We've been talking to patrol and mountain rescue teams who carry radios, water and kit all day, and their knees and backs pay for it. I'd like us to build them an unpowered leg exoskeleton: a frame worn over normal clothes that takes a 40 kg load behind the wearer and passes it to the ground beside the boots. Nothing to charge, as they're out for days. We'd make about 100 a year. It's a premium product, so weight and reliability come before price, but somebody still has to sign for it.

They walk on rough ground, kneel, climb into trucks and step sideways over rocks. So I want at least 120° of bend at the knee. At the hip I want 100° forward, 20° back and 30° out to the side. The frame should weigh 4 kg. Nothing should stick out more than 250 mm behind the wearer's back, or they'll catch it in vehicle doors, and whatever holds the load should fold away when it's empty. When the wearer stands, the load should rest on the frame and not on their muscles. Tell me honestly what happens when the knee is bent.

One size has to fit people from 165 to 190 cm tall, with waists up to 95 cm, and they must be able to set it and get out of it by hand, without tools. It goes on over their own boots, which are about 90 mm wide just ahead of the heel. Expect rain, mud and grit, and cleaning with a bucket of water.

# The design

**What 40 kg does to a worn frame**

The payload weighs 392 N. In every step one leg carries all of it, and a step down adds a blow, so I size each leg for 1,000 N, about 2.5 times the payload.

The load also tips the frame backward. The middle of the shelf lies 231 mm behind the hip balls, so the moment is 392 N × 0.231 m = 90 N m. Shoulder straps 0.40 m above those balls must hold it with 90 / 0.40 = 225 N, or about 113 N each. A deeper shelf would raise that pull, so the shelf ends 217 mm behind the face of the belt pad.

**One strut per leg, on the outside**

Struts on both sides of each leg would spare the bars their bending, but the inner pair would meet between the thighs at every stride. I use one outer strut. The price is that the load runs beside the bars and bends them the flat way.

The path is shelf, braces, rails, lumbar plate, belt, hip stack, thigh strut, knee, shank strut, ankle ball, and a bracket beside the boot. The bracket stands on a ledge of the stirrup's sole, so the load doesn't hang on its screws.

**Shelf and back**

Two braces hold the shelf. Their knees lock 3° past centre on a stop pin, and the load keeps them there. Pulling both knees back lets the shelf hang.

A 30 × 20 × 2 mm aluminium tube carries the tipping moment up to the yoke. Its section modulus is 1,112 mm³, so 90 N m gives 81 MPa in the whole section. At the keyholes that set the back's length I estimate about 160 MPa. At 1,000 N that becomes 160 / 0.392 = 408 MPa, above the 275 MPa yield of 6061-T6, so the tube must be stronger there.

**A belt that bends one way only**

A rigid hoop would fit one waist. I use a chain of links with upright pins: it closes round the body but stays stiff against vertical load. On one leg the hinges bear 392 N times their distance from the hip ball:

- 140 mm gives 55 N m
- 106 mm gives 41 N m
- 70 mm gives 27 N m

The first two hinges are therefore 12 mm thick with 6 mm pins, and the rest are 7 mm thick with 4 mm pins. A polypropylene shell behind the links spreads the pressure. The links' posts slide in its slots as the belt opens.

**Four small balls at the hip**

One 12 mm ball with a 6.5 mm neck tips only about 19° before the neck meets its retaining ring, short of the 30° asked. Four in a row, 27 mm apart, need only 7.5° each; they have 10° each, which gives 40° outward. They also share the turning. The cups are acetal: 1,000 N on 89 mm² is 11 MPa.

A stack of balls would fold under load, so each segment has a bronze heel that stops it 1.5° behind straight, where the load holds it. When the leg trails, the load tries to open the stack forward. A polyurethane spring in the hip fork, about 61 N m/rad against an estimated 44 from the payload, presses it shut up to 392 × 61 / 44 = 543 N. At 1,000 N the load opens it with 112, so the spring must be stiffer. Large flexion has its own 8 mm pin below the stack, with 120° forward and 24° back.

**A knee that locks under load**

A single pin is simpler, but the human knee's centre moves and the cuffs would drag on the limb. Two crossed links of 50 mm follow it better and reach 135°.

With the leg straight, the links cross 12 mm behind the line from hip to ankle, and a hard pad stands 32 mm ahead of the crossing. The payload presses the pad with 392 × 12 / 32 = 147 N and keeps the knee straight without a latch. Once the knee bends a few degrees it folds freely, and the wearer carries the load. A brake or spring would help there, but it would add weight to a frame that has none to spare. It would also resist every swing of the leg and every kneeling, so the knee stays free. At 20° of bend and full leg length the load passes 63 mm behind the crossing and folds the knee with 392 × 0.063 = 25 N m, or 63 N m at 1,000 N. A sudden load can cause a fall, so wearers must be trained for it, and trials on steps with a safety line must come before release.

Fore-and-aft hinges above and below the knee give ±15° for the shape of the leg. Under load they lie on tapered tongues.

**Length without tools**

A friction clamp would have to hold 1,000 N with mud in it. I use two pawls in notches instead, at 12 mm steps over 72 mm, in both thigh and shank. Squeezing both buttons frees the bar, and a cross pin keeps it captive.

At full length 98 mm of the thigh bar stays in its strut. There I estimate 377 MPa at the last notch under 1,000 N. That is below the yield of 7075-T6, about 500 MPa, and I estimate about the same stress at the worst spots of the belt links. Every plain step brings 377 × 0.392 = 148 MPa, and the fatigue life of both under their anodised skin isn't worked out yet.

**Processes for a hundred a year**

- **Compact, loaded pieces** are milled from 7075-T6 and hard anodised. Their inside corners are rounded for the cutter, mostly by 1.6 mm or more.
- **Struts with cuff shells, yoke, spine plate, shelf and stirrups** are laser-sintered PA12. Carbon fibre would be lighter and stiffer, but each of these shapes, many of them handed, would need its own mould. Sintering asks only for openings that let the powder out.
- **Studs, pivot pins, cups and rings** are turned. Knee pins and ball studs are hardened.
- **Pads, webbing and treads** are cut flat.

No joint has a motor, gearing or encoder, so there are no cables. Bushes, belt pins, clips, screws, disc springs and buckles are bought. The leg's bushes are lined with PTFE and run dry. A foam washer keeps the grease in each hip ball.

**Assembly and service**

Rails and belt links go on the lumbar plate first, then the shell, tube, spine plate, yoke and shelf. Each hip stack is built downward: its studs are turned from below through the empty sockets, and the last one through the fork's slot. Cuffs are sewn on loose struts, and the thigh strut then slides over its bar. Knee, shank, ankle and stirrup follow, and the harness comes last.

The belt pad peels off hook tape for washing and bares the belt's posts and the rail screws. Belt pins lift out once their clips are off.

**Check against the brief**

- **40 kg:** missed, to be strengthened and then tested. At 1,000 N the side hinges' stops reach an estimated 46 MPa in the nylon, close to its strength. If the hip stack also leans on its inner stops, the thigh bar just reaches yield at its last notch. That leaves no margin against a fall, so the stops need metal inserts, the thigh bar must be thicker, and the struts must grow to hold both. Their sizes, the hip spring's, the back tube's, and the inserts' hold in the nylon, have still to be worked out.
- **Load on the frame when standing:** partly missed, the rest to be tested. With straight legs the knee's geometry keeps the weight on the frame, but the straps still pull on the shoulders with about 113 N each. Would the buyer accept a shallower shelf, though 50 mm less depth takes only 392 × 0.025 / 0.40 / 2 = 12 N off each strap, and what is left of the pull? With a bent knee the wearer takes the load. With the leg more than about 14° behind, the cuffs must help to keep the knee straight.
- **Mass 4 kg:** missed. I estimate 4.6 kg, and the nylon shells are the main place to save. Would the buyer accept that, and what the changes add, or pay for carbon fibre moulds?
- **Motion:** met at the joints. Knee 135°; hip 120° forward at the pin alone, 30° back and 40° out with the stack. Inward and turning motion shrink when the hip is bent far forward, and the thigh cuff's cloth then has to give under the belt buckle. Behind a fully bent knee the cuffs' cloth gives too.
- **250 mm behind the back:** met, 217 mm. The shelf folds by hand, but the model has no straps yet to tie a load to it.
- **165 to 190 cm:** to be tested on wearers. Hip height is about 0.53 of stature, so legs need 0.53 × 250 = 133 mm, and the two adjusters give 144. The back's 36 mm is less than torsos differ, and the shoulder straps must take up the rest.
- **Waist 95 cm:** met, the belt opens to 108 cm. How far it closes on slim wearers must be worked out.
- **Boot 90 mm wide:** met for width, the hold to be tested. The lower corners inside are rounded by 3 and 7 mm, so a stirrup of 91 mm would leave only 81 mm flat, and a square-edged sole would ride up. This one is 101 mm wide inside, which leaves 101 − 3 − 7 = 91 mm. A sole with round edges then has up to 11 mm of play, and the added width lies toward the other foot. Trials must show that the instep strap holds such a boot and that the two feet don't catch. The thin inner wall springs out a little, but wider boots are to be tested.
- **No tools to set or leave it:** met, with pawls, a sprung back button and buckles.
- **Rain, mud and grit:** to be tested, as is washing with a bucket. The ankle ball, nearest the mud, has a drain but no seal, and needs one if grit wears its cup.
- **Cost:** not costed. Milling so many small pieces will dominate it. Quotes for a hundred sets are needed before anyone can sign.

**Next steps**

The model that follows doesn't have the inserts, the thicker bar, the larger struts, the stiffer hip spring or the stronger back tube yet. All three steps hold up its release, as do the open tests above:

1. Size the inserts, the thicker bar, the struts round them, the hip spring and the back tube, work out the fatigue life of these and of the belt links, then proof-load a leg and the back.
2. Try boots of several shapes in the stirrup.
3. Put both questions to the buyer.

design.py (build123d, millimetres) builds the pieces and their assembly, and ends with product, the parts list, where each made piece names the folder of its shop programs. Its other words: bodies: what moves as one, the first standing still; joins: how the copies of a body hold; joints: a tree, each at 0 in the pose drawn; stops: copies that meet at the end of a range; loops: pins that close a linkage; springs: their two ends; order: each copy with the way it comes from, and how far; show: about six seconds of the product at work; stands: false if it is held, hung or bolted down; slings: cloth or cord fast to two bodies; bends: pressed aside as the other moves; carries: the load of its use; yearly: how many are made in a year; spec: the ratings, loads, sizes and flows of such a product; tools: tool points with their payload. Part 1 of 5:

FILE: design.py
"""Passive lower-limb exoskeleton that carries 40 kg on a shelf behind the belt."""
import math
from bisect import bisect
from functools import cache

from build123d import *


# ---- Fasteners and fits
TAP_DRILL = {4: 3.3, 5: 4.2, 8: 7, 16: 15}  # M8 and M16 have the fine pitch of 1
CLEAR = {4: 4.5, 5: 5.5}
BUTTON_HEAD = {4: (7.6, 2.2, 2.5), 5: (9.5, 2.75, 3)}  # ISO 7380: diameter, height, key
SUNK_HEAD = {4: (8.96, 2.5), 5: (11.2, 3)}  # ISO 10642: diameter, key
CUTTER_R = 1.6  # smallest milled inside corner
PIVOT_D, PIVOT_PLAY, END_PLAY = 8, 0.04, 0.2  # all pivots of the legs
PIVOT_HEAD_D, PIVOT_HEAD_H, PIVOT_HEAD_EDGE, PIVOT_KEY, PIVOT_SOCKET, KEY_PILOT, PIN_LEAD = 12, 2, 1.2, 4, 3, 4.05, 0.4
PIN_THREAD, PIN_BORE = 9, 10.2  # the tap's lead lies beyond the 6 of screw that go in
BUSH_D, BUSH_FLANGE_D, BUSH_FLANGE, PLAIN_BUSH_L, BUSH_LEAD, BUSH_JOINT = 10, 15, 1, 8, (0.6, 0.22), 0.18  # composite bushes
HIP_BUSH_L, KNEE_BUSH_L, BUSH_SPARE = 5.5, 9.5, 0.3  # an eye is this much longer for each bush, which is sold to 0.25 in length
WEB_T, WEB_W, CHEST_W, BELT_WEB_W = 1, 25, 20, 50
BAND_T, LAYER_PITCH = 0.5, 1.2  # the cuffs' coated cloth; and the thicknesses from one layer of a doubled strap to the next
LAYER, BAND_LAYER = LAYER_PITCH * WEB_T, LAYER_PITCH * BAND_T
SEAM_IN, SEAM_W, SEAM_DEPTH = 5, 0.8, 0.25  # the seam of a pad's bound edge
BELT_TIPS, SHOULDER_TIPS, CUFF_TIPS = (14, 14), (4, 16), (14, 10)  # corner radii at the ends of the pads

# ---- Lumbar plate, spine and shelf; heights are measured from the middle of the belt links
BELT_Z = 1032
PLATE_Y, PLATE_T, PLATE_POCKET = -101, 5, 3.5  # front face of the lumbar plate
PLATE_OUTLINE = [(94, 23, 3), (94, -25, 3.2), (102, -25, 2), (102, -48, 8), (77, -71, 8)]
PLATE_FIELD, PLATE_STEP, RAIL_LEDGE = [(96, 30), (96, -46, 6), (75, -67, 6)], 2, (38, 4, 4)  # the rim outside the field lies a step lower
POCKET_OUTLINE = [(48, -19, 9), (68, -19, 12), (81, -28, 12), (93, -28, 4.5), (93, -45, 4.5), (75, -63, 4.5), (61, -63, 4.5), (61, -46, 4.5), (48, -46, 4.5)]  # it lies below the load's path from the root link to the upper rib
HUB_Z, HUB_SCREW_X, HUB_SCREW_Z = -15, 28, 31
RIB_L, RIB_W, RIB_H = 67, 11, 12
TUBE_W, TUBE_D, TUBE_WALL, TUBE_FROM, TUBE_TO = 30, 20, 2, -49, 340  # spine tube
TUBE_EDGE = 0.4  # both ends are chamfered inside and out
TUBE_PLAY = 0.35  # each side, in spine plate and yoke
TUBE_WINDOWS = [(-28, 24, 14), (124, 36, 9), (166, 36, 14), (208, 36, 18), (317, 32, 20)]  # z, length and width; they widen as the bending moment falls, and the walls are whole beside the keyholes
TUBE_HOLES = range(40, 240, 14)  # lightening holes on its neutral plane
TUBE_Y = PLATE_Y - PLATE_T - RIB_H - TUBE_D / 2
COVER_GAP, COVER_FLANGE, COVER_WALL, COVER_EDGE = 0.3, 4, 3, 1  # the gap lets the screws clamp the tube
COVER_BAY_X, COVER_BAY, COVER_ROOF = 23.2, (38, 11), 1.5  # beside the tube the cover's roof is thinner
BACK_Y = -116  # front face of spine plate and yoke
SPINE_FROM, SPINE_TO = HUB_Z + HUB_SCREW_Z + RIB_W / 2, 239  # the spine plate stands on the upper rib
SPINE_OUTLINE = [(44, SPINE_FROM, 0), (44, 58, 20), (62, 92, 20), (62, 138, 20), (36, 180, 30), (36, SPINE_TO, 0)]
SPINE_SLOT_X, SPINE_SLOT_Z, SPINE_SLOT_W, SPINE_STEP, SPINE_WALL = 43, 119, 3.5, 7, 2.5
SPINE_LINES, LINE_W, LINE_DEPTH = [[(22, 232), (22, 177), (43, 143), (43, 137)], [(43, 93), (43, 89), (27, 60), (27, 26)]], 1, 0.5  # panel lines
BUTTON_Z, HUB_HALF, BACK_PITCH, BACK_TRAVEL = 254, 30, 12, 36  # the yoke is set up the tube by a waisted pin in a row of keyholes
BUTTON_Y = TUBE_Y + 3.5  # the keyholes lie ahead of the tube's middle, since the pin bears on the wall behind them
BUTTON_HEAD_AT, BUTTON_H, BUTTON_PUSH, BUTTON_WAIST, KEYHOLE = 31, 4, 3.6, (5, 3.2), (8.1, 5.3)  # waist: diameter and length; keyhole: hole and slot
BACK_SPRING_D, BACK_SPRING_WIRE, BACK_SPRING_L, BACK_SPRING_FREE = 10.5, 0.7, 8.5, 14
RAIL_X, RAIL_Z, RAIL_T = (46, 76), (-63, 23), 5
RAIL_SCREWS = [(61, 16), (70, 1), (54, -53)]
RAIL_POCKET = [(48.5, -47), (62, -47), (62, -22), (73.5, -22), (73.5, -5), (56, -5), (56, -17), (48.5, -17)]  # in its back, between the lugs
LUG_T, LUG_R, FOOT_R, LUG_FILLET, EAR_X, EAR_T, EAR_GAP = 5.5, 8, 10, 3.2, 54, 10, 0.3
SHELF_PIN, BRACE_FOOT, BRACE_HEAD = (-140, 15), (-127, -48), (-214, 6)  # y, z
BRACE_W, BRACE_T, BRACE_LOWER, BRACE_BREAK = 16, LUG_T, 55, 3  # the brace's knee locks 3 degrees past centre
BRACE_STOP_AT, BRACE_STOP_D, BRACE_STOP_L, BRACE_EYE_R = 12, 3, 22, 9
TOGGLE_WIRE, TOGGLE_R, TOGGLE_PITCH, TOGGLE_COILS, TOGGLE_FREE, TOGGLE_HOOK = 1, 6, 1.05, 9, 57, (14, 4)  # a torsion spring throws each knee onto its stop with 28 N mm
ARBOR_D, ARBOR_L = 9.6, 11  # its seat on the knee's pin
DISC_D, DISC_BORE, DISC_T, DISC_H = 16, 8.2, 0.4, 0.6  # disc springs, 0.9 high when free, whose friction keeps the folded shelf down
LUG_X = (EAR_X - EAR_GAP - LUG_T, EAR_X + EAR_T + EAR_GAP)
DISC_SEAT = EAR_X + EAR_T + END_PLAY - DISC_H
SHELF_TOP, SHELF_T, SHELF_DECK, SHELF_RIB = 28, 13, 2, 2.2
SHELF_FRONT, SHELF_KNEE, SHELF_REAR, SHELF_RISE = -152, -255, -311, 18
SHELF_OUTLINE = [(68, SHELF_FRONT, 3), (118, -215, 20), (122, SHELF_REAR, 8), (80, SHELF_REAR, 10), (62, -299, 10)]

# ---- Belt: a chain of hinged links on a stiff, padded shell
LINK_PITCH, LINK_H, LINK_T, LINK_SCREW_Z, KNUCKLE_GAP = 36, 44, 7, 13, 0.2
ROOT_T = 12  # on one leg the two hinges next to the plate bear 55 and 41 N m, and the first thin one 27
KNUCKLES = {LINK_T: (4, 3, 4.5), ROOT_T: (6, 5, 7.5)}  # by thickness: the pin, the knuckles' round, and the depth of the gaps between them
HINGE_PLAY, HINGE_HEADS, HINGE_TIP = 0.05, {4: (6, 1), 6: (9, 1.5)}, 2  # each greased pin hangs by its head and has a clip below
CLIPS, CLIP_PLAY = {4: (3.2, 7, 0.6, 2.7), 6: (5, 11, 0.7, 4.1)}, 0.05  # DIN 6799, by pin: groove, outside, thickness, mouth
ROOT_X, ROOT_L, ROOT_SCREW = 101, 24, 15
SPIGOT_D, SPIGOT_H, SPIGOT_PLAY = 9, 2, 0.04  # spigots round the root screws locate the link and take its shear
LINK_SCREWS, ROOT_LINK_SCREWS = ([(x, row * LINK_SCREW_Z) for row in (1, -1)] for x in (LINK_PITCH / 2, ROOT_SCREW))
END_L, END_SCREWS = 44, [(14, LINK_SCREW_Z), (14, -LINK_SCREW_Z), (34, 0)]
POCKET_D, ROOT_POCKET, FIELD_W, FIELD_DEPTH, LINK_EYE, OVAL, OVAL_FLOOR = 11, 3, 14, 0.8, 4, (38, 18), 2.5
LINK_WALL = 2  # over and beside the pockets in the links' backs
LINK_BRIDGE = 6  # the metal that joins a link's pair of knuckles, and carries the belt's twist
POST_D, POST_L, POST_HEAD, POST_HOLE, POST_SLOT = 5.4, {LINK_T: 6, ROOT_T: 10}, (9, 1), 5.6, (11, 6)  # the screws seat on posts, and these slide in slots of the shell as the belt opens
LINK_HOLE = {4: POST_HOLE, 5: CLEAR[5]}
MOUNT_PITCH, MOUNT_TOE, MOUNT_OUT, MOUNT_FACE, MOUNT_BOTTOM, MOUNT_TOP, MOUNT_EAR = 60, 15, 18, 9, -31, 28, (15, 6)
MOUNT_EDGE, MOUNT_BOSS, MOUNT_SLOPE = 2, (6, 17), 9  # the boss falls by the slope from its shoulder to its top
BELT_RUNS = [(LINK_PITCH, 40), (LINK_PITCH, 54), (LINK_PITCH, 67), (MOUNT_PITCH, 90 - MOUNT_TOE), (LINK_PITCH, 112), (LINK_PITCH, 135), (END_L, 143)]  # length, heading
SHELL_T, PAD_T, BELT_TOP, BELT_TAIL = 1.5, 5, 31, 22
HOOK_TAPE_W, HOOK_TAPE_T = 10, 0.5  # the belt pad peels off two hook tapes that are sewn along the shell, and bares the posts and rail screws
BELT_EDGE = [(0, -85), (112, -85), (128, -82), (160, -62), (178, -59), (285, -59), (300, -54), (328, -36), (345, -33)]  # along the belt, lower edge
BELT_FRONT_Y, CHEST_SEAM_Y, CHEST_Y, CHEST_Z = 137, 120, 126, 1332
QUILT_PITCH, QUILTS = 22, 15
SLIDES = {CHEST_W: (6, 2.4), BELT_WEB_W: (7.5, 3)}  # pitch and diameter of a tri-glide's bars
BELT_SLIDE_X, BELT_KEEPER_X, CHEST_SLIDE_X, CHEST_KEEPER_X, SIDE_KEEPER_AT = 58, 45, 46, 30, 72
BELT_SPARE, CHEST_SPARE = 96, 88  # the tails: 96 along the inside of the pad, which lets the girth out to 1080, and as far as the shoulder web
LOCK_AT, LOCK_ANGLE, LOCK_PITCH, LOCK_BAR = (583, 160), 44, 8, 3  # the ladder lock on the shoulder's sheet

# ---- Yoke and harness; the shoulder's curve is drawn in a plane that leans with the shoulder
SHOULDER_Z, SHOULDER_SLOPE, STRAP_END_Y = 1403, 22, 111
SHOULDER_CURVE = [(BACK_Y, -150), (BACK_Y, 52, 95), (-42, 106, 90), (68, 96, 85), (128, -8, 82), (STRAP_END_Y, -56, 40), (STRAP_END_Y, -125)]
PAD_ROWS = [(40, 47, 84), (75, 33, 85), (120, 15, 97), (158, 0, 111), (173, -4, 115), (186, 6, 118), (199, 20, 121), (220, 32, 125), (245, 38, 131), (290, 44, 140), (330, 47, 144), (370, 51, 142),
            (400, 56, 134), (430, 62, 127), (465, 71, 128), (500, 85, 138), (540, 106, 158), (575, 128, 179), (600, 146, 192)]  # along the curve, inner and outer edge
WING_ROWS = [(46, 58, 74), (75, 46, 73), (110, 34, 82), (140, 22, 93), (168, 16, 104), (182, 31, 109), (207, 42, 116), (240, 47, 124), (280, 51, 132), (330, 54, 136), (364, 59, 133)]
STEP_ROWS = [(62, 50, 64), (110, 34, 71), (140, 26, 82), (168, 26, 94), (184, 40, 100), (207, 49, 108), (240, 54, 116), (280, 58, 125), (330, 60, 130), (357, 64, 127)]
RIDGE_ROWS = [(72, 44, 62), (110, 30, 69), (140, 22, 80), (165, 28, 90), (186, 44, 97), (222, 55, 108), (256, 60, 117), (306, 64, 123)]
RIDGE_RISE = [(72, 5), (130, 10), (180, 10), (240, 7), (306, 0)]  # the ridge is a closed box, deepest where the wing leaves the hub
YOKE_SLOTS = [((166, 62), (204, 77)), ((220, 82), (262, 94))]
HUB_LINE, WING_LINE = [(17, 271), (19, 300), (23.5, 336)], [(112, 57), (140, 68), (165, 78), (186, 85), (222, 97), (256, 106), (290, 111)]  # panel lines
NECK_RIM, HUB_LIP = [(28, 372), (40, 387, 2), (36, 392, 3)], 2  # the rim runs from wing to wing over the hub
HUB_ROWS = [(SPINE_TO, 25, -141.5), (268, 25, -141.5), (336, 25, -142), (362, 26, -136), (386, 27, -124)]  # z, half width and y of the rear face
YOKE_WALL, STEP_TOP, RIDGE_TOP, RIDGE_WALL, HUB_WALL, HUB_EDGE = 2.5, 4, 6.5, 2, 2, 6  # walls
WEB_LINE, WEB_SLOT, WEB_SEAM = [(346.5, 92), (405, 92), (460, 100), (500, 113), (540, 133), (562, 145)], (339, 342), 38  # the web goes round the bar in the wing's tip and is sewn to itself
LOOP_AT, LOOP_H, LOOP_HALF, CROSS_BAND_AT = 323, 25, 37, 456
SIDE_CURVE = [(SPINE_SLOT_X, BACK_Y - SPINE_STEP), (76, BACK_Y - SPINE_STEP, 30), (150, -56, 85), (161, 66, 70), (146, STRAP_END_Y, 14), (108, STRAP_END_Y)]
SIDE_ROWS = [(7, 107, 132), (30, 113, 139), (90, 132, 158), (160, 150, 176), (220, 164, 190), (270, 176, 204), (306, 187, 220)]
STAY_ROWS = [(0, 98, 124), (25, 89, 116), (80, 74, 100), (130, 54, 82), (170, 28, 62), (205, -4, 33)]

# ---- Hip stack: four ball joints, then the flexion pivot
BALL_D, BALL_PLAY, NECK_D, NECK_FILLET, STUD_M, STUD_COLLAR = 12, 0.06, 6.5, 0.8, 8, 10  # balls, cups
STUD_RELIEF, STUD_CROWN, STUD_SOCKET, STUD_THREAD = (1.6, 0.65), 5.4, 5, 10
CUP_D, CUP_H, CUP_DRAIN, CUP_PRESS, CUP_LEAD = 14.5, 7.5, 5.5, 0.08, 0.4
RING_M, RING_H, RING_MOUTH, RING_LEAD, RING_TAPPED, RING_BORED = 16, 4.7, 10.2, 0.5, 7, 8.5  # the ring shuts on the cup's rim and closes the ball's seat
SPANNER_D, SPANNER_AT, SPANNER_DEPTH = 1.2, 6.3, 1.5
SEGMENT_PITCH, SEGMENT_X, SEGMENT_Y, SEGMENT_EDGE, SEGMENT_GAP, SOCKET_SKIRT = 27, 20, 40, 3, 2.7, 5
SEGMENT_FACET = (4, 8)  # on both outer corners
SLOPE_RUN, SLOPE_DROP, LIP_RUN, LIP_DROP, LIP_CROWN, MOUNT_TAB = 5, {-1: 3, 1: 1.6}, 3, 3.7, (4, 2.6), (5, 3)  # the lip stops each ball inward, the outer slope outward
HEEL_AT, HEEL_D, HEEL_H, HEEL_EDGE = (-1.5, -16.8), 6, 1.5, 0.3  # a greased bronze heel stops each ball just behind straight, where the load holds it
HEEL_STEM, HEEL_PRESS = (3, 4), 0.02  # diameter and length
SEAL_D, SEAL_BORE = 14, 9.5  # a foam washer, stretched over each stud's collar and squeezed from 5 to 3, keeps the ball's grease in and grit out
# As the leg trails, a tail on the thigh bar squeezes a polyurethane spring in the fork. Its 61 N m/rad press the stack back on its heels, where 40 kg open it with 44; at rest it is slack
BUFFER_D, BUFFER_L, BUFFER_AT, BUFFER_BORE, BUFFER_SEAT = 15, 30, -15.5, 17.5, (14.5, 4)
TAIL_R, TAIL_W, TAIL_T, TAIL_ANGLE, TAIL_MEETS = 21.5, 11, 4, 14, 2  # the tail lies square under the spring with the pivot 14 back, and meets its middle at 2 forward
STACK_HOLES, STACK_HOLE_D, STACK_POCKET_AT, STACK_POCKET = [(-4.5, -11), (4.5, -11)], 6.5, 13.8, (14, 8.5, 4.2)  # lightening holes and pocket
CORNER_FROM, CORNER_DROP = (-1, 12.5), 1  # the top's outer front corner is relieved, so that a stack that is bent forward still spreads
HIP_NECK = SOCKET_SKIRT + SEGMENT_GAP
FORK_DROP, FORK_R, FORK_CROTCH, FORK_REAR, EYE_R = 48, 16, 26, 25.5, 7.5
FORK_WINDOW_Z, FORK_WINDOW = 3, (8, 7, 2.1)
FLANGE_AT, FLANGE_T, FLANGE_W, FLANGE_REAR = 17, 3, 18, 20
EYE_T = 2 * (HIP_BUSH_L - BUSH_FLANGE + BUSH_SPARE)
FORK_GAP = EYE_T + 2 * BUSH_FLANGE + END_PLAY
HIP_FORWARD, HIP_BACK, STACK_FORWARD, STACK_BACK, STACK_OUT, STACK_IN, STACK_TURN = 120, 24, 7.5, 1.5, 10, 4, 7.5  # on its heels the stack adds 6 to the pivot's 24 back

# ---- Length adjusters; a collar's sizes start at its mouth, on the bar's axis
BAR_W, BAR_T, BAR_PLAY = 24, 6, 0.25
BAR_SLIDE_T, THIGH_BAR_IN, SHANK_BAR_IN = 8, 170, 140  # inside its strut each bar is thicker, and the thigh's reaches the cuff shell even when drawn out
BAR_WINDOW_AT, BAR_WINDOW_W, BAR_WINDOW_R, BAR_TIP = -122, 16, 6.5, 4  # a window lightens each bar from behind the stop pin's slot to its tip
NOTCH_PITCH, NOTCH_W, TOOTH_PLAY, BAR_TRAVEL, OVERRUN = 12, 5, 0.1, 72, 2  # the overrun keeps the load off the stop pin
THIGH_SLOT_W, SHANK_SLOT_W = 4.5, 9  # the hip spring bends the thigh bar, so its slots are narrow
COLLAR_X, COLLAR_HALF, STRUT_HALF, STRUT_HOLES, STOP_PIN_Z, CELL_DEPTH = (-7, 9), 31, 17.5, (-24, -66, -87), -45, 1.5  # the bar bears on the wall under the honeycomb
PAWL_T, PAWL_BUTTON_T, PAWL_PIVOT, PAWL_TOOTH, PAWL_SWING = 7, 12, (22, -31), (10.5, -7), 12
PAWL_PIN_D, CHEEK_HOLE_D = 4, 4.1  # a solid pin is fast in the pawl by its centre grooves, and turns in the collar's cheeks
SPRING_D, SPRING_WIRE, SPRING_Z, SPRING_FROM, SPRING_L, SPRING_FREE, SPRING_SEAT_D = 5.6, 0.6, -58, 14.5, 12.5, 15.5, 6.5

# ---- Struts and cuffs
THIGH_L, THIGH_IN, THIGH_MOUTH = 346, 29, -42
SHANK_L, SHANK_OUT, SHANK_MOUTH = 335.5, 11, -266
THIGH_ROWS = [(-120, -7, 9, 17.5), (-185, -13.5, 9, 17.5), (-230, -19.5, 4, 17), (-280, -26, -7, 16), (-318, -33, -17, 16), (-334, -37.5, -20.5, 19)]  # z, inner and outer face, half width
SHANK_ROWS = [(-200, 4, 20, 17.5), (-125, 0, 20, 17.5), (-90, -2.5, 18, 17), (-55, -5, 13.5, 16), (-28, -7, 10, 16), (-12, -8.5, 8.5, 19)]
STRUT_WALL, STRUT_FLANK, CORE_EDGE = 3, 2, 2  # beyond its bar each strut is cored to these walls, with chamfered corners
OPENING_TAPER = 9  # toward the knee the core's opening narrows by this on each side, since the inner wall carries the side hinge's stop
WING_T, RIM_T, RIM_W, BAND_W = 2.5, 6, 13, 86
CLASP_SEAT, CLASP_T, CLASP_REAR, CLASP_CHORD, CLASP_RAIL, CLASP_PLAY = 8, 3, -19, 6.5, 4.5, 0.3
CLASP_BAR, CLASP_BAR_T, CLASP_BAR_W, CLASP_BAR_SLOPE = (11.5, 4), 5, 14, 18  # the bar is deep along the band's pull, of which it takes 150 N
HOOK_X, HOOK_Y, HOOK_W, HOOK_REACH, LATCH_W, LATCH_T, BARB_X, BARB_H = (-11, -7), 28, 12, 2.5, 24, 2, -14, 0.7  # the clasp hangs on two hooks, and a barb under its finger tab keeps it there
LOOP_T, LOOP_BARS, LOOP_SLOT, LOOP_ROUND, LOOP_LIFT = 4, (4.2, 14), 2.3, 1.5, 0.7  # the band's tri-glide; the widths of its outer bars and its middle one
LOOP_WINDOW = (80, 6.5)  # in the middle bar, under the band
GUSSET, BAND_TWIST = 4.5, 75  # where the band meets the limb, the lengths in which it settles and twists onto it
REAR_FLANGE, TAB_BAR_AT, TAB_BAR, TAB_SLOT = 7, (4, 2.3), (7, 4), 2.3  # each tab goes round a bar in the shell's rear flange
TAPE = {"patch": (0.25, 2.25), "strip": (0.75, 1.75)}  # the two faces of each tape
THIGH_CUFF = dict(radius=83, z=-225, x=-20, taper=4.5, lean=3, clasp=58, band=-15, patch=(175, 205), loop=242, end=289, rear=-46, tabs=(30, -36), strip=(273, 290), patch_span=(-66, 47), strip_span=(-69, 70),  # angles from the strut, and heights
                  pad=[(-215, -64, 42), (-180, -68, 48), (-125, -69, 60), (-90, -70, 70), (-60, -74, 82), (-30, -88, 96), (0, -105, 103), (28, -98, 78), (63, -70, 42)],
                  shell=[(-46, -58, 52), (-36, -70, 68), (-14, -88, 92), (0, -95, 97), (14, -94, 87), (38, -80, 58), (57, -64, 36)],
                  windows=[[(16, 54), (40, 24), (16, 24)], [(16, 12), (40, 12), (40, -18)], [(16, -4), (40, -36), (40, -46), (16, -64)], [(-16, 62), (-30, 44), (-16, 32)], [(-30, 32), (-16, 18), (-16, 8), (-30, -26)], [(-16, -10), (-30, -42), (-16, -60)]])
CALF_CUFF = dict(radius=65, z=-100, x=-2.5, taper=1, lean=-5, clasp=58, band=0, patch=(177, 211), loop=232, end=287, rear=-54, tabs=(22, -16), strip=(271, 288), patch_span=(-68, 48), strip_span=(-75, 53),
                 pad=[(-212, -68, 47), (-180, -70, 49), (-125, -73, 52), (-90, -76, 54), (-60, -80, 61), (-30, -89, 75), (0, -95, 84), (30, -82, 70), (62, -54, 48)],
                 shell=[(-54, -36, 44), (-42, -54, 58), (-16, -82, 72), (0, -87, 78), (16, -78, 71), (38, -60, 55), (57, -46, 45)],
                 windows=[[(20, 46), (38, 30), (38, 6), (20, 6)], [(20, -6), (38, -6), (38, -32), (20, -52)], [(-20, 48), (-35, 37), (-20, 18)], [(-36, 24), (-20, 3), (-20, -6), (-36, -10)], [(-34, -22), (-20, -18), (-20, -52)]])

# ---- Knee: a crossed four-bar between two fore-and-aft hinges; pins are y, z from each block's hinge
UPPER_REAR, UPPER_FRONT, LOWER_REAR, LOWER_FRONT, KNEE_LINK = (-36, -53), (-3, -61), (-23, 61), (31, 36), 50  # straight, the links cross 12 behind the line from hip to ankle, so that the load holds the knee on its pad
UPPER_PINS, LOWER_PINS = [(UPPER_REAR, 1), (UPPER_FRONT, -1)], [(LOWER_FRONT, 1), (LOWER_REAR, -1)]  # with the side that each link is on
BLOCK_T, BOSS_R, LINK_WEB, KNEE_PIN_DEPTH, KNEE_FLEXION = 10, 7.5, 5.5, 6, 135
BARREL_R, BARREL_L, BARREL_GAP, HINGE_L, KNUCKLE_R, SIDE_SWING = 8, 19.6, 0.35, 38, 9, 15
# Under load each side hinge lies on its stop: three tapered tongues on the barrel, in pockets whose ribs tie the strut's two walls together
TONGUE_FOOT, TONGUE_R, TONGUE_T, TONGUE_TIP, TONGUE_W = 7, 17, 5.4, 1.4, 3.6
TONGUE_PITCH, TONGUE_FLANK = (BARREL_L - TONGUE_W) / 2, [(TONGUE_T / 2, TONGUE_FOOT), (TONGUE_TIP / 2, TONGUE_R)]
STOP_PAD, NOSE = (16, BLOCK_T, 1.5), (5, -72)  # the upper block's flat nose stands on a hard pad 32 ahead of the crossing

# ---- Ankle and stirrup, from the centre of the ankle ball
ANKLE_Z, ANKLE_UP, ANKLE_DOWN, ANKLE_ROLL = 83, 25, 40, 20
BOOT, BOOT_WALL, BOOT_NOTCH = (20, 36, 33), 2, [(0, 0), (-4, -4), (-9, -4), (-15, 0)]
BAR_FOOT, FOOT_THREAD = (12, 14, 20), STUD_THREAD + 3
LAND_WAIST = (BAR_FOOT[1], 25, 4)  # width, length and corner radius of the shank bar's waist inside the boot
ANKLE_NECK, KEEPER_D, KEEPER_L, KEEPER_SIDE, KEEPER_DROP = 20, 2.5, 20, 6.5, 3.35  # two pins keep the lifted stirrup on its ball
BRACKET_X, BRACKET_T, BRACKET_RIB, BRACKET_HEAD, BRACKET_EDGE, BRACKET_POCKET = -10.5, 5.5, 11, 22, 2.5, 3.5
BRACKET_CROWN, BRACKET_WINDOW = [(11, 10), (16, 4)], (-51, 40, 6.6)  # the window in the rib: its middle, length and width
NECK_SLOT = [(8.8, 1.5), (15.5, 5.6)]  # width and floor of the steps in which the stud swings
BRACKET_HALF, BRACKET_SCREWS = 18, [(y, z) for y in (-12, 12) for z in (-40, -60)]
BRACKET_HOLES, BRACKET_HOLE = [(-11.8, -3.5), (11.8, -3.5)], (5.5, 17)  # they lighten the head from behind
STIRRUP_W, STIRRUP_T, OUTER_WALL, SOLE_T, STIRRUP_CORNERS, TREAD, SOLE_HALF = 101, 2, 3.5, 2.5, (3, 7), 2, 31  # width and corners inside; a square-edged sole of 90 lies flat between the corners
LEDGE, CRADLE_T, CRADLE_TOP, CRADLE_PLAY = (13, 5), 2.5, -28, 0.2  # the sole runs on under the bracket, and two ribs hold the bracket upright on it
HEEL_Y, HEEL_R, HEEL_Z, HEEL_BEAD = -77, 40, (-27, -2), (4, 0.8)
STIRRUP_SIDE = [(SOLE_HALF, -ANKLE_Z), (SOLE_HALF, -51, 25), (62, -14, 6), (43, 14, 5), (20, HEEL_Z[1], 15), (HEEL_Y - 5, HEEL_Z[1]), (HEEL_Y - 5, HEEL_Z[0]), (-SOLE_HALF, HEEL_Z[0], 12), (-SOLE_HALF, -ANKLE_Z)]
VENT_R, VENT_PITCH = 4.2, 11.5
INNER_VENTS = [(VENT_PITCH * (first + k), z) for z, first, count in ((-16, -2.5, 6), (-26, -2, 5), (-36, -1.5, 4), (-46, -1, 3), (-56, -1.5, 3), (-66, -1, 3)) for k in range(count)]
OUTER_VENTS = [(-34.5, -12), (-23, -12), (-29, -22), (23, -16), (29, -26)]
INSTEP_AT, INSTEP_SLOPE, INSTEP_W, INSTEP_SLOT, INSTEP_ARCH, INSTEP_RISE = (43.5, -6), 34, 20, 3, (34, 12), 37
INSTEP_EAR = (5, 8)  # the ears are this thick from this far behind their slots

# ---- The stride: bend of each hip ball, hip flexion, knee flexion, the foot's pitch
RIGHT_POSE, LEFT_POSE, SHANK_LEAN = (6, 5, 32, 0), (0, -8, 0, -7), 6.5


# ---- Helpers for outlines and for sheets that wrap round the body
def outline(corners, plane=Plane.XY):
    """A face through corners (a, b) or (a, b, radius)."""
    face = Face(Wire.make_polygon([c[:2] for c in corners]))
    for c in corners:
        if len(c) > 2 and c[2]:
            face = face.fillet_2d(c[2], [face.vertices().sort_by_distance((*c[:2], 0))[0]])
    return plane * (face if face.normal_at().Z > 0 else -face)


def both_sides(half):
    return [*half, *[(-c[0], *c[1:]) for c in half[::-1]]]


def above_and_below(half):
    return [*half, *[(c[0], -c[1], *c[2:]) for c in half[::-1]]]


def turned(point, angle, about=(0, 0)):
    c, s, a, b = math.cos(math.radians(angle)), math.sin(math.radians(angle)), point[0] - about[0], point[1] - about[1]
    return about[0] + a * c - b * s, about[1] + a * s + b * c


def stepped(point, length, heading):
    return turned((point[0] + length, point[1]), heading, point)


def heading_of(a, b):
    return math.degrees(math.atan2(b[1] - a[1], b[0] - a[0]))


def eased(rows, s):
    """The row at s, on curves that pass through the given rows and never overshoot them."""
    k = min(max(bisect([r[0] for r in rows], s) - 1, 0), len(rows) - 2)
    h = rows[k + 1][0] - rows[k][0]
    t, values = (s - rows[k][0]) / h, []
    for i in range(1, len(rows[0])):
        rates = [(b[i] - a[i]) / (b[0] - a[0]) for a, b in zip(rows, rows[1:])]
        slopes = [rates[0], *(2 * p * q / (p + q) if p * q > 0 else 0 for p, q in zip(rates, rates[1:])), rates[-1]]
        values.append((1 - t) ** 2 * ((1 + 2 * t) * rows[k][i] + t * h * slopes[k]) + t * t * ((3 - 2 * t) * rows[k + 1][i] + (t - 1) * h * slopes[k + 1]))
    return values


class Rolled:
    """A sheet bent round parallel axes. s runs along it, v along the axes, and w to the left of s. Runs are (length, angle turned)."""
    scale = 1

    def __init__(self, plane, start, heading, runs):
        self.plane, self.start, self.heading, self.runs = plane, start, heading, runs
        self.length = sum(length for length, _ in runs)

    @classmethod
    def through(cls, plane, corners):
        runs, used = [], 0
        for a, b, c in zip(corners, corners[1:], corners[2:]):
            angle = (heading_of(b, c) - heading_of(a, b) + 180) % 360 - 180
            reach = b[2] * math.tan(math.radians(abs(angle)) / 2)
            runs += [(math.dist(a[:2], b[:2]) - used - reach, 0), (b[2] * math.radians(abs(angle)), angle)]
            used = reach
        return cls(plane, corners[0][:2], heading_of(*corners[:2]), [*runs, (math.dist(corners[-2][:2], corners[-1][:2]) - used, 0)])

    @classmethod
    def round(cls, plane, pegs):
        """A line from a point, round pegs (a, b, radius), to a point. It turns left round a positive radius."""
        pegs, lines = [(*pegs[0], 0), *pegs[1:-1], (*pegs[-1], 0)], []
        for a, b in zip(pegs, pegs[1:]):
            slant = math.asin((b[2] - a[2]) / math.dist(a[:2], b[:2]))
            lines.append((math.dist(a[:2], b[:2]) * math.cos(slant), heading_of(a, b) - math.degrees(slant)))
        runs = [(lines[0][0], 0)]
        for peg, (_, before), (length, after) in zip(pegs[1:], lines, lines[1:]):
            angle = (after - before) % math.copysign(360, peg[2])
            runs += [(peg[2] * math.radians(angle), angle), (length, 0)]
        return cls(plane, pegs[0][:2], lines[0][1], runs)

    def walk(self, s):
        point, heading = self.start, self.heading
        for k, (length, angle) in enumerate(self.runs):
            part = s if k == len(self.runs) - 1 else min(s, length)
            half = angle * part / length / 2
            point = stepped(point, part * math.sin(math.radians(half)) / math.radians(half) if half else part, heading + half)
            heading, s = heading + 2 * half, s - part
        return point, heading

    def point(self, s, w=0):
        point, heading = self.walk(s)
        return stepped(point, w, heading + 90)

    def at(self, s, v, w=0):
        return self.plane.from_local_coords((*self.point(s, w), v))


class Crest:
    """Layers on a sheet, of which those above a level are lifted by a height that changes along it."""
    scale = 1

    def __init__(self, surface, level, heights):
        self.surface, self.level, self.heights = surface, level, heights

    def at(self, s, v, w=0):
        return self.surface.at(s, v, w + (eased(self.heights, s)[0] if w > self.level else 0))


class Cone:
    """A cuff's outer face. s is the angle from the strut toward the front, v runs up the cuff, and w outward."""

    def __init__(self, cuff):
        self.radius, self.taper = cuff["radius"], cuff["taper"]
        self.scale = math.radians(self.radius)
        self.place = Pos(cuff["x"], 0, cuff["z"]) * Rot(0, cuff["lean"], 0) * Pos(-self.radius, 0, 0)

    def at(self, s, v, w=0):
        out, up = turned((w, v), -self.taper)
        return (self.place * Pos(*turned((self.radius + out, 0), s), up)).position


class BandCone(Cone):
    """A cuff as its band lies on it. The band arrives parallel to the clasp's bar, lead beyond the clasp and lift above the limb, and twists onto the cone."""

    def __init__(self, cuff, lead, lift):
        super().__init__(cuff)
        self.start, self.band, self.lift, self.twist = cuff["clasp"] + lead / self.scale, cuff["band"], lift, math.radians(self.taper) * (math.cos(lead / self.radius) - 1)

    def at(self, s, v, w=0):
        left = max(1 - (s - self.start) * self.scale / BAND_TWIST, 0)
        return super().at(s, v, w + (self.lift + (v - self.band) * self.twist) * left)


def seat(surface, s, v, w=0, facing=1):
    """A place on a sheet: x along s, z along w, or against it."""
    here = surface.at(s, v, w)
    return Plane(here, surface.at(s + 0.01, v, w) - surface.at(s - 0.01, v, w), (surface.at(s, v, w + 1) - here) * facing).location


def stations(surface, rows, tips=(0, 0)):
    """Close rows (s, low edge, high edge) of a panel whose two ends have corners of the radii tips."""
    first, last, ends = rows[0][0], rows[-1][0], []
    for radius in tips:
        angles = [math.radians(a) for a in (15, 30, 45, 60, 75, 90)] if radius else [math.pi / 2]
        ends.append([(radius * (math.cos(angles[0]) - math.cos(a)) / surface.scale, radius * (1 - math.sin(a))) for a in angles])
    a, b = first + ends[0][-1][0], last - ends[1][-1][0]
    count = max(round((b - a) * surface.scale / 3.5), 4)
    spots = [*[(first + d, cut) for d, cut in ends[0]], *[(a + (b - a) * k / count, 0) for k in range(1, count)], *[(last - d, cut) for d, cut in ends[1][::-1]]]
    return [(s, eased(rows, s)[0] + cut, eased(rows, s)[1] - cut) for s, cut in spots]


def panel(surface, rows, w0, w1, tips=(0, 0), bevel=0, run_out=0):
    """A layer from w0 to w1 on a sheet, between the edges that rows give; bevel narrows its w1 face, and run_out shortens it."""
    spots, knots = stations(surface, rows, tips), [0]
    for a, b in zip(spots, spots[1:]):
        knots.append(knots[-1] + math.hypot((b[0] - a[0]) * surface.scale, (abs(b[1] - a[1]) + abs(b[2] - a[2])) / 2))
    middle, half = (rows[-1][0] + rows[0][0]) / 2, (rows[-1][0] - rows[0][0]) / 2
    rails = [[surface.at(row[0] + short * (middle - row[0]) / half, row[edge] + inset, w) for row in spots]
             for edge, inset, short, w in ((1, 0, 0, w0), (2, 0, 0, w0), (2, -bevel, run_out, w1), (1, bevel, run_out, w1))]
    edges = [Edge.make_spline(rail, parameters=knots) for rail in rails]
    sides = [Face.make_surface_from_curves(edges[k - 1], edges[k]) for k in range(4)]
    return Solid(Shell([*sides, *[Face(Wire.make_polygon([rail[k] for rail in rails])) for k in (0, -1)]]))


def strip(surface, w0=0, w1=WEB_T):
    """The side view of a plain strap that lies on the left of its line."""
    edges, s = [], 0
    for length, angle in surface.runs:
        for w in (w0, w1):
            a, mid, b = (surface.at(s + length * f, 0, w) for f in (0, 0.5, 1))
            edges.append(Edge.make_three_point_arc(a, mid, b) if angle else Edge.make_line(a, b))
        s += length
    return Face(Wire([*edges, *[Edge.make_line(surface.at(end, 0, w0), surface.at(end, 0, w1)) for end in (0, s)]]))


def between(rows, first, last):
    """The rows of a part of a panel."""
    return [(s, *eased(rows, s)) for s in (first, *[row[0] for row in rows if first + 3 < row[0] < last - 3], last)]


def within(surface, rows, margin):
    """The rows of a line that runs a margin inside a panel's edges."""
    def slant(s, edge):
        return math.hypot(1, (eased(rows, s + 0.5)[edge] - eased(rows, s - 0.5)[edge]) / surface.scale)
    return [(s, low + margin * slant(s, 0), high - margin * slant(s, 1)) for s, low, high in between(rows, rows[0][0] + margin / surface.scale, rows[-1][0] - margin / surface.scale)]


def seam_line(surface, rows, tips, margin=SEAM_IN):
    """The rows and corner radii of a pad's seam."""
    return within(surface, rows, margin), [max(tip - margin, 1) for tip in tips]


def seam(surface, rows, w, tips):
    """The groove of the seam that binds a pad's edge, in its face w."""
    (outer, outer_tips), (inner, inner_tips) = (seam_line(surface, rows, tips, SEAM_IN - side * SEAM_W / 2) for side in SIDES)
    return panel(surface, outer, w - SEAM_DEPTH, w + 1, outer_tips) - panel(surface, inner, w - 1, w + 2, inner_tips)


class Stretch:
    """A length of webbing that lies from w outward on a sheet, between the edges that rows give. way is -1 where the strap runs back along the sheet."""

    def __init__(self, surface, rows, w=0, way=1, thick=WEB_T):
        self.surface, self.rows, self.w, self.way, self.thick, self.ends = surface, rows, w, way, thick, (rows[0], rows[-1])[::way]

    def section(self, end):
        s, low, high = self.ends[end]
        return Face(Wire.make_polygon([self.surface.at(s, v, self.w + up) for v, up in ((low, 0), (high, 0), (high, self.thick), (low, self.thick))]))


class Woven(Stretch):
    """A length of straight webbing whose middle line goes round pegs."""

    def __init__(self, plane, width, *pegs, thick=WEB_T):
        path, self.width = Rolled.round(plane, pegs), width
        super().__init__(path, [(s, -width / 2, width / 2) for s in (0, path.length)], -thick / 2, thick=thick)


def webbing(*stretches):
    """One strap; a flat gusset leads from each stretch to the next."""
    with BuildPart() as strap:
        for before, stretch in zip((None, *stretches), stretches):
            if before:
                loft([before.section(1), stretch.section(0)], ruled=True)
            if isinstance(stretch, Woven):
                extrude(strip(stretch.surface, stretch.w, stretch.w + stretch.thick), stretch.width / 2, both=True)
            else:
                add(panel(stretch.surface, stretch.rows, stretch.w, stretch.w + stretch.thick))
    return strap.part


def grip(bar, layer=0, thick=WEB_T):
    """The radius of a strap's middle line round a bar."""
    return (bar + thick) / 2 + layer * LAYER_PITCH * thick


def through_slide(strap, x, y, way, layer):
    """The pegs that lead one of two layers under a tri-glide's outer bars and over its middle one. Layer 0 lies on top."""
    pitch, bar = SLIDES[strap]
    return [(x - way * pitch, y, way * grip(bar, layer)), (x, y, -way * grip(bar, 1 - layer)), (x + way * pitch, y, way * grip(bar, layer))]


def other_hand(piece):
    with BuildPart() as left:
        add(piece.mirror(Plane.YZ))
    return left.part


def drilled(place, d, depth, thread=None):
    """The room of a blind hole that goes in along -z: drill, its point, and the thread (size, depth) at the major diameter."""
    mouth = [(thread[0] / 2, 0), (thread[0] / 2, -thread[1]), (d / 2, -thread[1])] if thread else [(d / 2, 0)]
    return place * Solid.revolve(outline([(0, 0), *mouth, (d / 2, -depth), (0, -depth - 0.3 * d)], Plane.XZ), 360, Axis.Z)


def rod(start, way, d, length):
    return Solid.make_cylinder(d / 2, length, Plane(start, z_dir=way))


X, Y, Z, SIDES = Vector(1, 0, 0), Vector(0, 1, 0), Vector(0, 0, 1), (1, -1)
ON_BASE = (Align.CENTER, Align.CENTER, Align.MIN)
HANGING = (Align.CENTER, Align.CENTER, Align.MAX)

# ---- Lines that the belt and the harness follow
HINGES, HINGE_T = [(ROOT_X, PLATE_Y - PLATE_T - ROOT_T / 2)], [ROOT_T] * 2 + [LINK_T] * 6
for k, (length, heading) in enumerate(BELT_RUNS):
    HINGES.append(stepped(stepped(HINGES[-1], length, heading), (HINGE_T[k] - HINGE_T[k + 1]) / 2, heading + 90))


def belt_corner(k):
    """Where the inner faces of two links meet."""
    before, after = BELT_RUNS[k - 1][1], BELT_RUNS[k][1]
    return stepped(HINGES[k], HINGE_T[k] / 2 / math.cos(math.radians(after - before) / 2), (before + after) / 2 + 90)


BELT_START = stepped(belt_corner(1), (PLATE_Y - belt_corner(1)[1]) / math.sin(math.radians(BELT_RUNS[0][1])), BELT_RUNS[0][1])
BELT_END = stepped(belt_corner(6), END_L + BELT_TAIL, BELT_RUNS[6][1])
BELT_HALF = [(*BELT_START, 14), *[(*belt_corner(k), radius) for k, radius in enumerate((50, 50, 60, 30, 40, 60), 1)], BELT_END]
BELT = Rolled.through(Plane.XY, both_sides(BELT_HALF[::-1])[::-1])
BELT_ROWS = [(BELT.length / 2 + s, z, BELT_TOP) for s, z in both_sides([(BELT.length / 2 - 1, BELT_EDGE[-1][1]), *BELT_EDGE[:0:-1]])[::-1]]
SHOULDER = Rolled.through(Plane((0, 0, 0), Y, X.rotate(Axis.Y, SHOULDER_SLOPE)), SHOULDER_CURVE)
CREST = Crest(SHOULDER, STEP_TOP, RIDGE_RISE)
STAY_END = [stepped(stepped(HINGES[3], along, BELT_RUNS[3][1]), LINK_T / 2 + SHELL_T, BELT_RUNS[3][1] + 90) for along in (-12, MOUNT_PITCH)]  # on the inside of the shell, behind the hip mount
SIDE, STAY = Rolled.through(Plane.XY, SIDE_CURVE), Rolled.through(Plane.XY, [(46, BACK_Y), (72, BACK_Y, 30), (*STAY_END[0], 70), STAY_END[1]])
WEB_ROWS = [(s, v - half, v + half) for s, v in WEB_LINE for half in [WEB_W / 2 * math.hypot(1, eased(WEB_LINE, s + 0.5)[0] - eased(WEB_LINE, s - 0.5)[0])]]
THIGH_CONE, CALF_CONE = Cone(THIGH_CUFF), Cone(CALF_CUFF)


# ---- The shelf's braces, seen from the right. Folded, the upper link's head lies on the rail's foot
LOWER_HEADING = heading_of(BRACE_FOOT, BRACE_HEAD) - BRACE_BREAK
BRACE_KNEE = stepped(BRACE_FOOT, BRACE_LOWER, LOWER_HEADING)
BRACE_UPPER, UPPER_HEADING = math.dist(BRACE_KNEE, BRACE_HEAD), heading_of(BRACE_KNEE, BRACE_HEAD)
BRACE_STOP = turned((BRACE_LOWER + BRACE_STOP_AT, (BRACE_W + BRACE_STOP_D) / 2), UPPER_HEADING - LOWER_HEADING, (BRACE_LOWER, 0))


def corner_angle(a, b, opposite):
    return math.degrees(math.acos((a * a + b * b - opposite * opposite) / (2 * a * b)))


BRACE_FOLD = (heading_of(BRACE_FOOT, SHELF_PIN) + corner_angle(math.dist(BRACE_FOOT, SHELF_PIN), FOOT_R + BRACE_W / 2, math.dist(SHELF_PIN, BRACE_HEAD))
              + corner_angle(BRACE_LOWER, FOOT_R + BRACE_W / 2, BRACE_UPPER) - LOWER_HEADING)


def knee_pins(flexion):
    """The lower block's front pin, rear pin and side hinge, seen from the upper block."""
    span = turned((LOWER_FRONT[0] - LOWER_REAR[0], LOWER_FRONT[1] - LOWER_REAR[1]), -flexion)
    far = (UPPER_FRONT[0] + span[0], UPPER_FRONT[1] + span[1])
    front = stepped(UPPER_REAR, KNEE_LINK, heading_of(UPPER_REAR, far) - math.degrees(math.acos(math.dist(UPPER_REAR, far) / 2 / KNEE_LINK)))
    hinge = turned(LOWER_FRONT, -flexion)
    return front, (front[0] - span[0], front[1] - span[1]), (front[0] - hinge[0], front[1] - hinge[1])


def knee_crank(flexion):
    """The outer link's direction on the upper block."""
    return heading_of(UPPER_REAR, knee_pins(flexion)[0]) % 360 - 360


PAD_SEAT = (NOSE[0] - knee_pins(0)[2][0], NOSE[1] - STOP_PAD[2] - knee_pins(0)[2][1])


# ---- Standard parts
def button_screw(d, length):
    across, high, key = BUTTON_HEAD[d]
    with BuildPart() as screw:
        with BuildSketch(Plane.XZ):
            with BuildLine():
                Polyline((0.2 * across, high), (0, high), (0, -length), (d / 2 - 0.4, -length), (d / 2, 0.4 - length), (d / 2, 0), (across / 2, 0), (across / 2, 0.15 * high))
                RadiusArc((across / 2, 0.15 * high), (0.2 * across, high), -0.6 * across)
            make_face()
        revolve(axis=Axis.Z)
        with BuildSketch(Plane.XY.offset(high)):
            RegularPolygon(key / 2, 6, major_radius=False)
        extrude(amount=-0.6 * high, mode=Mode.SUBTRACT)
    return screw.part

def sunk_screw(d, length):
    across, key = SUNK_HEAD[d]
    with BuildPart() as screw:
        revolve(outline([(0, 0), (across / 2, 0), (d / 2, (d - across) / 2), (d / 2, 0.4 - length), (d / 2 - 0.4, -length), (0, -length)], Plane.XZ), Axis.Z)
        with BuildSketch():
            RegularPolygon(key / 2, 6, major_radius=False)
        extrude(amount=-0.4 * d, mode=Mode.SUBTRACT)
    return screw.part


def belt_post(length):
    with BuildPart() as post:
        Cylinder(POST_D / 2, length, align=ON_BASE)
        Cylinder(POST_HEAD[0] / 2, POST_HEAD[1], align=HANGING)
        Cylinder(4 / 2, 3 * length, mode=Mode.SUBTRACT)
        with Locations((0, 0, -POST_HEAD[1])):  # slot for a driver
            Box(POST_HEAD[0], 1, POST_HEAD[1], mode=Mode.SUBTRACT)
    return post.part


def clevis_pin(d):
    """A headed pin that bears on z = 0, with a groove for its clip."""
    (head_d, head_h), (groove, _, clip_t, _), shank = HINGE_HEADS[d], CLIPS[d], LINK_H + END_PLAY
    with BuildPart() as pin:
        Cylinder(d / 2, shank + HINGE_TIP, align=HANGING)
        Cylinder(head_d / 2, head_h, align=ON_BASE)
        chamfer(pin.edges().group_by(Axis.Z)[0] + pin.edges().group_by(Axis.Z)[-1], PIN_LEAD)
        add(Pos(0, 0, -shank - clip_t) * washer(groove, head_d, clip_t + CLIP_PLAY), mode=Mode.SUBTRACT)
    return pin.part


def e_clip(d):
    groove, outside, thick, mouth = CLIPS[d]
    with BuildPart() as clip:
        with BuildSketch():
            Circle(outside / 2)
            Circle(groove / 2, mode=Mode.SUBTRACT)
            Rectangle(outside, mouth, align=(Align.MIN, Align.CENTER), mode=Mode.SUBTRACT)
        extrude(amount=thick)
    return clip.part


def dowel(d, length):
    with BuildPart() as pin:
        Cylinder(d / 2, length, align=ON_BASE)
        chamfer(pin.edges().filter_by(GeomType.CIRCLE), 0.1 * d)
    return pin.part


def spring_pin(d, length, wall):
    """A slotted pin, drawn as it sits in its hole."""
    with BuildPart() as pin:
        Cylinder(d / 2, length, align=HANGING)
        chamfer(pin.edges().filter_by(GeomType.CIRCLE), wall, wall / 2)
        Cylinder(d / 2 - wall, length, align=HANGING, mode=Mode.SUBTRACT)
        with Locations((0, -d / 2, 0)):
            Box(0.12 * d, d, length, align=HANGING, mode=Mode.SUBTRACT)
    return pin.part


def make_disc_spring():
    with BuildPart() as disc:
        revolve(outline([(DISC_D / 2, 0), (DISC_D / 2, DISC_T), (DISC_BORE / 2, DISC_H), (DISC_BORE / 2, DISC_H - DISC_T)], Plane.XZ), Axis.Z)
    return disc.part


def washer(bore, outside, thick):
    with BuildPart() as ring:
        Cylinder(outside / 2, thick, align=ON_BASE)
        Cylinder(bore / 2, thick, align=ON_BASE, mode=Mode.SUBTRACT)
    return ring.part


def make_hip_spring():
    with BuildPart() as spring:
        Cylinder(BUFFER_D / 2, BUFFER_L, align=HANGING)
    return spring.part


def flanged_bush(length):
    (long, deep), bore, seat, end = BUSH_LEAD, PIVOT_D / 2, BUSH_D / 2, BUSH_FLANGE - length
    with BuildPart() as bush:
        revolve(outline([(bore, end), (seat - deep, end), (seat, end + long), (seat, 0), (BUSH_FLANGE_D / 2, 0), (BUSH_FLANGE_D / 2, BUSH_FLANGE), (bore, BUSH_FLANGE, 0.9)], Plane.XZ), Axis.Z)
        with Locations((0, -BUSH_FLANGE_D / 2, 0)):
            Box(BUSH_JOINT, BUSH_FLANGE_D, 3 * length, mode=Mode.SUBTRACT)
    return bush.part


def make_plain_bush():
    (long, deep), bore, seat = BUSH_LEAD, PIVOT_D / 2, BUSH_D / 2
    end = [(bore, 0.2), (bore + 0.2, 0), (seat - deep, 0), (seat, long)]
    with BuildPart() as bush:
        revolve(outline([*end, *[(r, PLAIN_BUSH_L - z) for r, z in end[::-1]]], Plane.XZ), Axis.Z)
        with Locations((0, -seat, 0)):
            Box(BUSH_JOINT, BUSH_D, 3 * PLAIN_BUSH_L, mode=Mode.SUBTRACT)
    return bush.part


BUCKLES = {CHEST_W: (26, 7.5, 27, 15, 3.2, 2.8, 1.3, 5), BELT_WEB_W: (57, 10, 51, 27, 4.6, 5, 1.8, 9)}  # width, thickness, socket, plug, strap slot, bar, wall, mouth
BAR_ROUND = 0.4


def buckle_socket(strap):
    wide, high, length, _, slot, bar, wall, mouth = BUCKLES[strap]
    deep = length - 1.6 * bar - slot
    with BuildPart() as socket:
        with BuildSketch():
            with Locations((-length / 2, 0)):
                RectangleRounded(length, wide, 0.1 * wide)
            with Locations(*[(-mouth - 0.45 * (deep - mouth), side * wide * 0.62) for side in SIDES]):  # bays for the fingers
                Ellipse(0.42 * (deep - mouth), 0.27 * wide, mode=Mode.SUBTRACT)
        extrude(amount=high)
        with BuildSketch(Plane.XZ):
            Polygon((0, 0), (0, high), (-deep * 0.7, high), (-length, 0.72 * high), (-length, 0.28 * high), (-deep * 0.7, 0), align=None)
        extrude(amount=wide, both=True, mode=Mode.INTERSECT)
        fillet(socket.faces().sort_by(Axis.Z)[-1].edges() + socket.faces().sort_by(Axis.Z)[0].edges(), 0.06 * high)
        with Locations((-deep / 2, 0, high / 2)):
            Box(deep, 0.84 * wide, high - 2 * wall, mode=Mode.SUBTRACT)
        with Locations((-mouth - 0.43 * (deep - mouth), 0, high / 2)):
            Box(0.86 * (deep - mouth), wide + 1, high - 2 * wall, mode=Mode.SUBTRACT)
        with Locations((-length, 0)):
            Box(2 * (bar + slot), strap + 1, 3 * high, mode=Mode.SUBTRACT)
        add(rod((bar / 2 - length, -strap / 2 - 1, high / 2), Y, bar - BAR_ROUND, strap + 2))
    return socket.part


def buckle_plug(strap):
    wide, high, socket, length, slot, bar, wall, mouth = BUCKLES[strap]
    tip, arm, thick = socket - 1.6 * bar - slot - 1, 0.42 * wide - 0.2, 0.09 * wide
    with BuildPart() as plug:
        with BuildSketch(Plane.XY.offset(wall + 0.2)):
            for side in SIDES:  # prongs, each with a shoulder behind the socket's mouth
                with BuildLine():
                    Polyline((1, side * (arm - thick)), (1, side * arm), (-mouth - 0.2, side * arm), (-mouth - 0.2, side * wide / 2))
                    Spline((-mouth - 0.2, side * wide / 2), (-0.5 * (mouth + tip), side * 0.47 * wide), (-tip, side * 0.24 * wide))
                    Polyline((-tip, side * 0.24 * wide), (-tip, side * 0.17 * wide), (-0.5 * (mouth + tip), side * (arm - thick)), (1, side * (arm - thick)))
                make_face()
            with Locations((1 - tip * 0.42, 0)):
                Rectangle(tip * 0.84, 0.12 * wide)
        extrude(amount=high - 2 * wall - 0.4)
        with BuildSketch(Plane.XZ):
            Polygon((0.1, 0), (0.1, high), (0.2 * length, high), (length, 0.7 * high), (length, 0.3 * high), (0.2 * length, 0), align=None)
        extrude(amount=wide / 2, both=True)
        fillet(plug.edges().group_by(Axis.X)[-1].filter_by(Axis.Z), 0.1 * wide)
        with Locations((length, 0)):
            Box(4 * (bar + slot), strap + 1, 3 * high, mode=Mode.SUBTRACT)
        add([rod((length - bar / 2 - k * (bar + slot), -strap / 2 - 1, high / 2), Y, bar - BAR_ROUND, strap + 2) for k in (0, 1)])
    return plug.part


def barred(strap, bars, thick):
    """A frame for a strap that runs along x: two rails, and round bars (x, z, diameter) between them."""
    long = bars[-1][0] - bars[0][0] + bars[0][2] + 1
    with BuildPart() as frame:
        with BuildSketch(Plane.XZ.offset(strap / 2 + 0.5)):
            SlotOverall(long, thick)
        extrude(amount=2)
        mirror(about=Plane.XZ)
        add([rod((x, -strap / 2 - 1, z), Y, d, strap + 2) for x, z, d in bars])
    return frame.part


def tri_glide(strap):
    pitch, bar = SLIDES[strap]
    return barred(strap, [(k * pitch, 0, bar) for k in (-1, 0, 1)], bar + 1.5)


def keeper(strap, long, room):
    """A flat ring round a strap that runs along x."""
    with BuildPart() as ring:
        with BuildSketch(Plane.YZ):
            RectangleRounded(strap + 3.5, room + 2.4, 1.5)
            Rectangle(strap + 0.5, room, mode=Mode.SUBTRACT)
        extrude(amount=long / 2, both=True)
    return ring.part


LOCK_BARS = [(-LOCK_PITCH, -LAYER / 2, LOCK_BAR), (0, -LAYER / 2, LOCK_BAR), (LOCK_PITCH, LAYER / 2, LOCK_BAR)]  # for the web, for the side strap, and the one that nips its tail


def make_ladder_lock():
    with BuildPart() as lock:
        add(barred(WEB_W, LOCK_BARS, LOCK_BAR + 2))
        extrude(outline([(LOCK_PITCH - 0.5, 1.6), (LOCK_PITCH + 1, 0), (LOCK_PITCH + 6, 2.5), (LOCK_PITCH + 5, 4)], Plane.XZ), 9, both=True)  # thumb tab
    return lock.part


# ---- Lumbar frame; these pieces have their origin at the middle of the belt
HUB_SCREWS = [(side * HUB_SCREW_X, HUB_Z + row * HUB_SCREW_Z) for side in SIDES for row in (1, -1)]
ROOT_SCREWS = [(side * (ROOT_X - ROOT_SCREW), row * LINK_SCREW_Z) for side in SIDES for row in (1, -1)]


def back_plane(y):
    """Seen from behind: x to the right, up, and the normal toward the load."""
    return Plane.XZ.offset(-y)


def make_lumbar_plate():
    with BuildPart() as plate:
        extrude(outline(both_sides(PLATE_OUTLINE), back_plane(PLATE_Y)), PLATE_T)
        with BuildSketch(back_plane(PLATE_Y - PLATE_T)):  # the lower rim, and a slot under the cover
            Rectangle(300, 200)
            add(outline(both_sides(PLATE_FIELD)), mode=Mode.SUBTRACT)
            with Locations((0, -60)):
                SlotOverall(56, 7)
        extrude(amount=-PLATE_STEP, mode=Mode.SUBTRACT)
        with BuildSketch(back_plane(PLATE_Y - PLATE_T)):  # cross ribs that carry the spine tube
            with Locations((0, HUB_Z + HUB_SCREW_Z), (0, HUB_Z - HUB_SCREW_Z)):
                RectangleRounded(RIB_L, RIB_W, 4)
        extrude(amount=RIB_H)
        with BuildSketch(back_plane(PLATE_Y - PLATE_T)):  # ledges on which the rails stand
            with Locations(*[(side * (RAIL_X[1] - 2 - RAIL_LEDGE[0] / 2), RAIL_Z[0] - RAIL_LEDGE[1] / 2) for side in SIDES]):
                SlotOverall(*RAIL_LEDGE[:2])
        extrude(amount=RAIL_LEDGE[2])
        add([rod((x, PLATE_Y - PLATE_T, z), -Y, SPIGOT_D - SPIGOT_PLAY, SPIGOT_H) for x, z in ROOT_SCREWS])
        with BuildSketch(back_plane(PLATE_Y)):  # window behind the cover
            with Locations((0, HUB_Z)):
                RectangleRounded(RIB_L - 9, 2 * HUB_SCREW_Z - RIB_W - 5, 7)
        extrude(amount=PLATE_T, mode=Mode.SUBTRACT)
        with BuildSketch(back_plane(PLATE_Y)):  # lightening pockets
            add([outline([(side * x, z, r) for x, z, r in POCKET_OUTLINE]) for side in SIDES])
        extrude(amount=PLATE_POCKET, mode=Mode.SUBTRACT)
        with BuildSketch(back_plane(PLATE_Y)):  # the ribs are hollow
            with Locations((0, HUB_Z + HUB_SCREW_Z), (0, HUB_Z - HUB_SCREW_Z)):
                SlotOverall(2 * HUB_SCREW_X - 11, RIB_W - 4)
        extrude(amount=PLATE_T + RIB_H - 3, mode=Mode.SUBTRACT)
        with Locations(Plane(Y * PLATE_Y, X, Y)):
            with Locations(*[(x, -z) for x, z in HUB_SCREWS + ROOT_SCREWS]):
                Hole(5 / 2)
            with Locations(*[(side * x, -z) for side in SIDES for x, z in RAIL_SCREWS]):
                CounterSinkHole(CLEAR[4] / 2, SUNK_HEAD[4][0] / 2, counter_sink_angle=90)
    return plate.part


COVER_Y = TUBE_Y + TUBE_D / 2 - COVER_GAP


def make_lumbar_cover():
    high = TUBE_D - COVER_GAP + COVER_WALL
    face = back_plane(COVER_Y).shift_origin((0, COVER_Y, HUB_Z))
    with BuildPart() as cover:
        extrude(outline(above_and_below(both_sides([(31, 16, 3), (17.5, HUB_SCREW_Z + 4, 2)])), face), high)
        chamfer(cover.edges().group_by(Axis.Y)[0], COVER_EDGE)
        with BuildSketch(face):
            RectangleRounded(2 * HUB_SCREW_X + RIB_W, 2 * HUB_SCREW_Z + RIB_W, RIB_W / 2 - 0.5)
        extrude(amount=COVER_FLANGE)
        with BuildSketch(face):  # channel for the tube and two pockets
            Rectangle(TUBE_W + 0.4, 4 * HUB_SCREW_Z)
            add(outline(above_and_below(both_sides([(29, 15.3, 5.5), (15, 31, 5.5)]))))
        extrude(amount=TUBE_D - COVER_GAP, mode=Mode.SUBTRACT)
        with BuildSketch(face), Locations(*[(side * COVER_BAY_X, 0) for side in SIDES]):
            SlotOverall(*COVER_BAY, rotation=90)
        extrude(amount=high - COVER_ROOF, mode=Mode.SUBTRACT)
        extrude(outline(both_sides([(16, 28, 3.5), (16, -14, 5), (10, -20, 5)]), face.offset(high)), -1.5, mode=Mode.SUBTRACT)
        with Locations(back_plane(COVER_Y - COVER_FLANGE)), Locations(*HUB_SCREWS):
            Hole(CLEAR[5] / 2)
    return cover.part
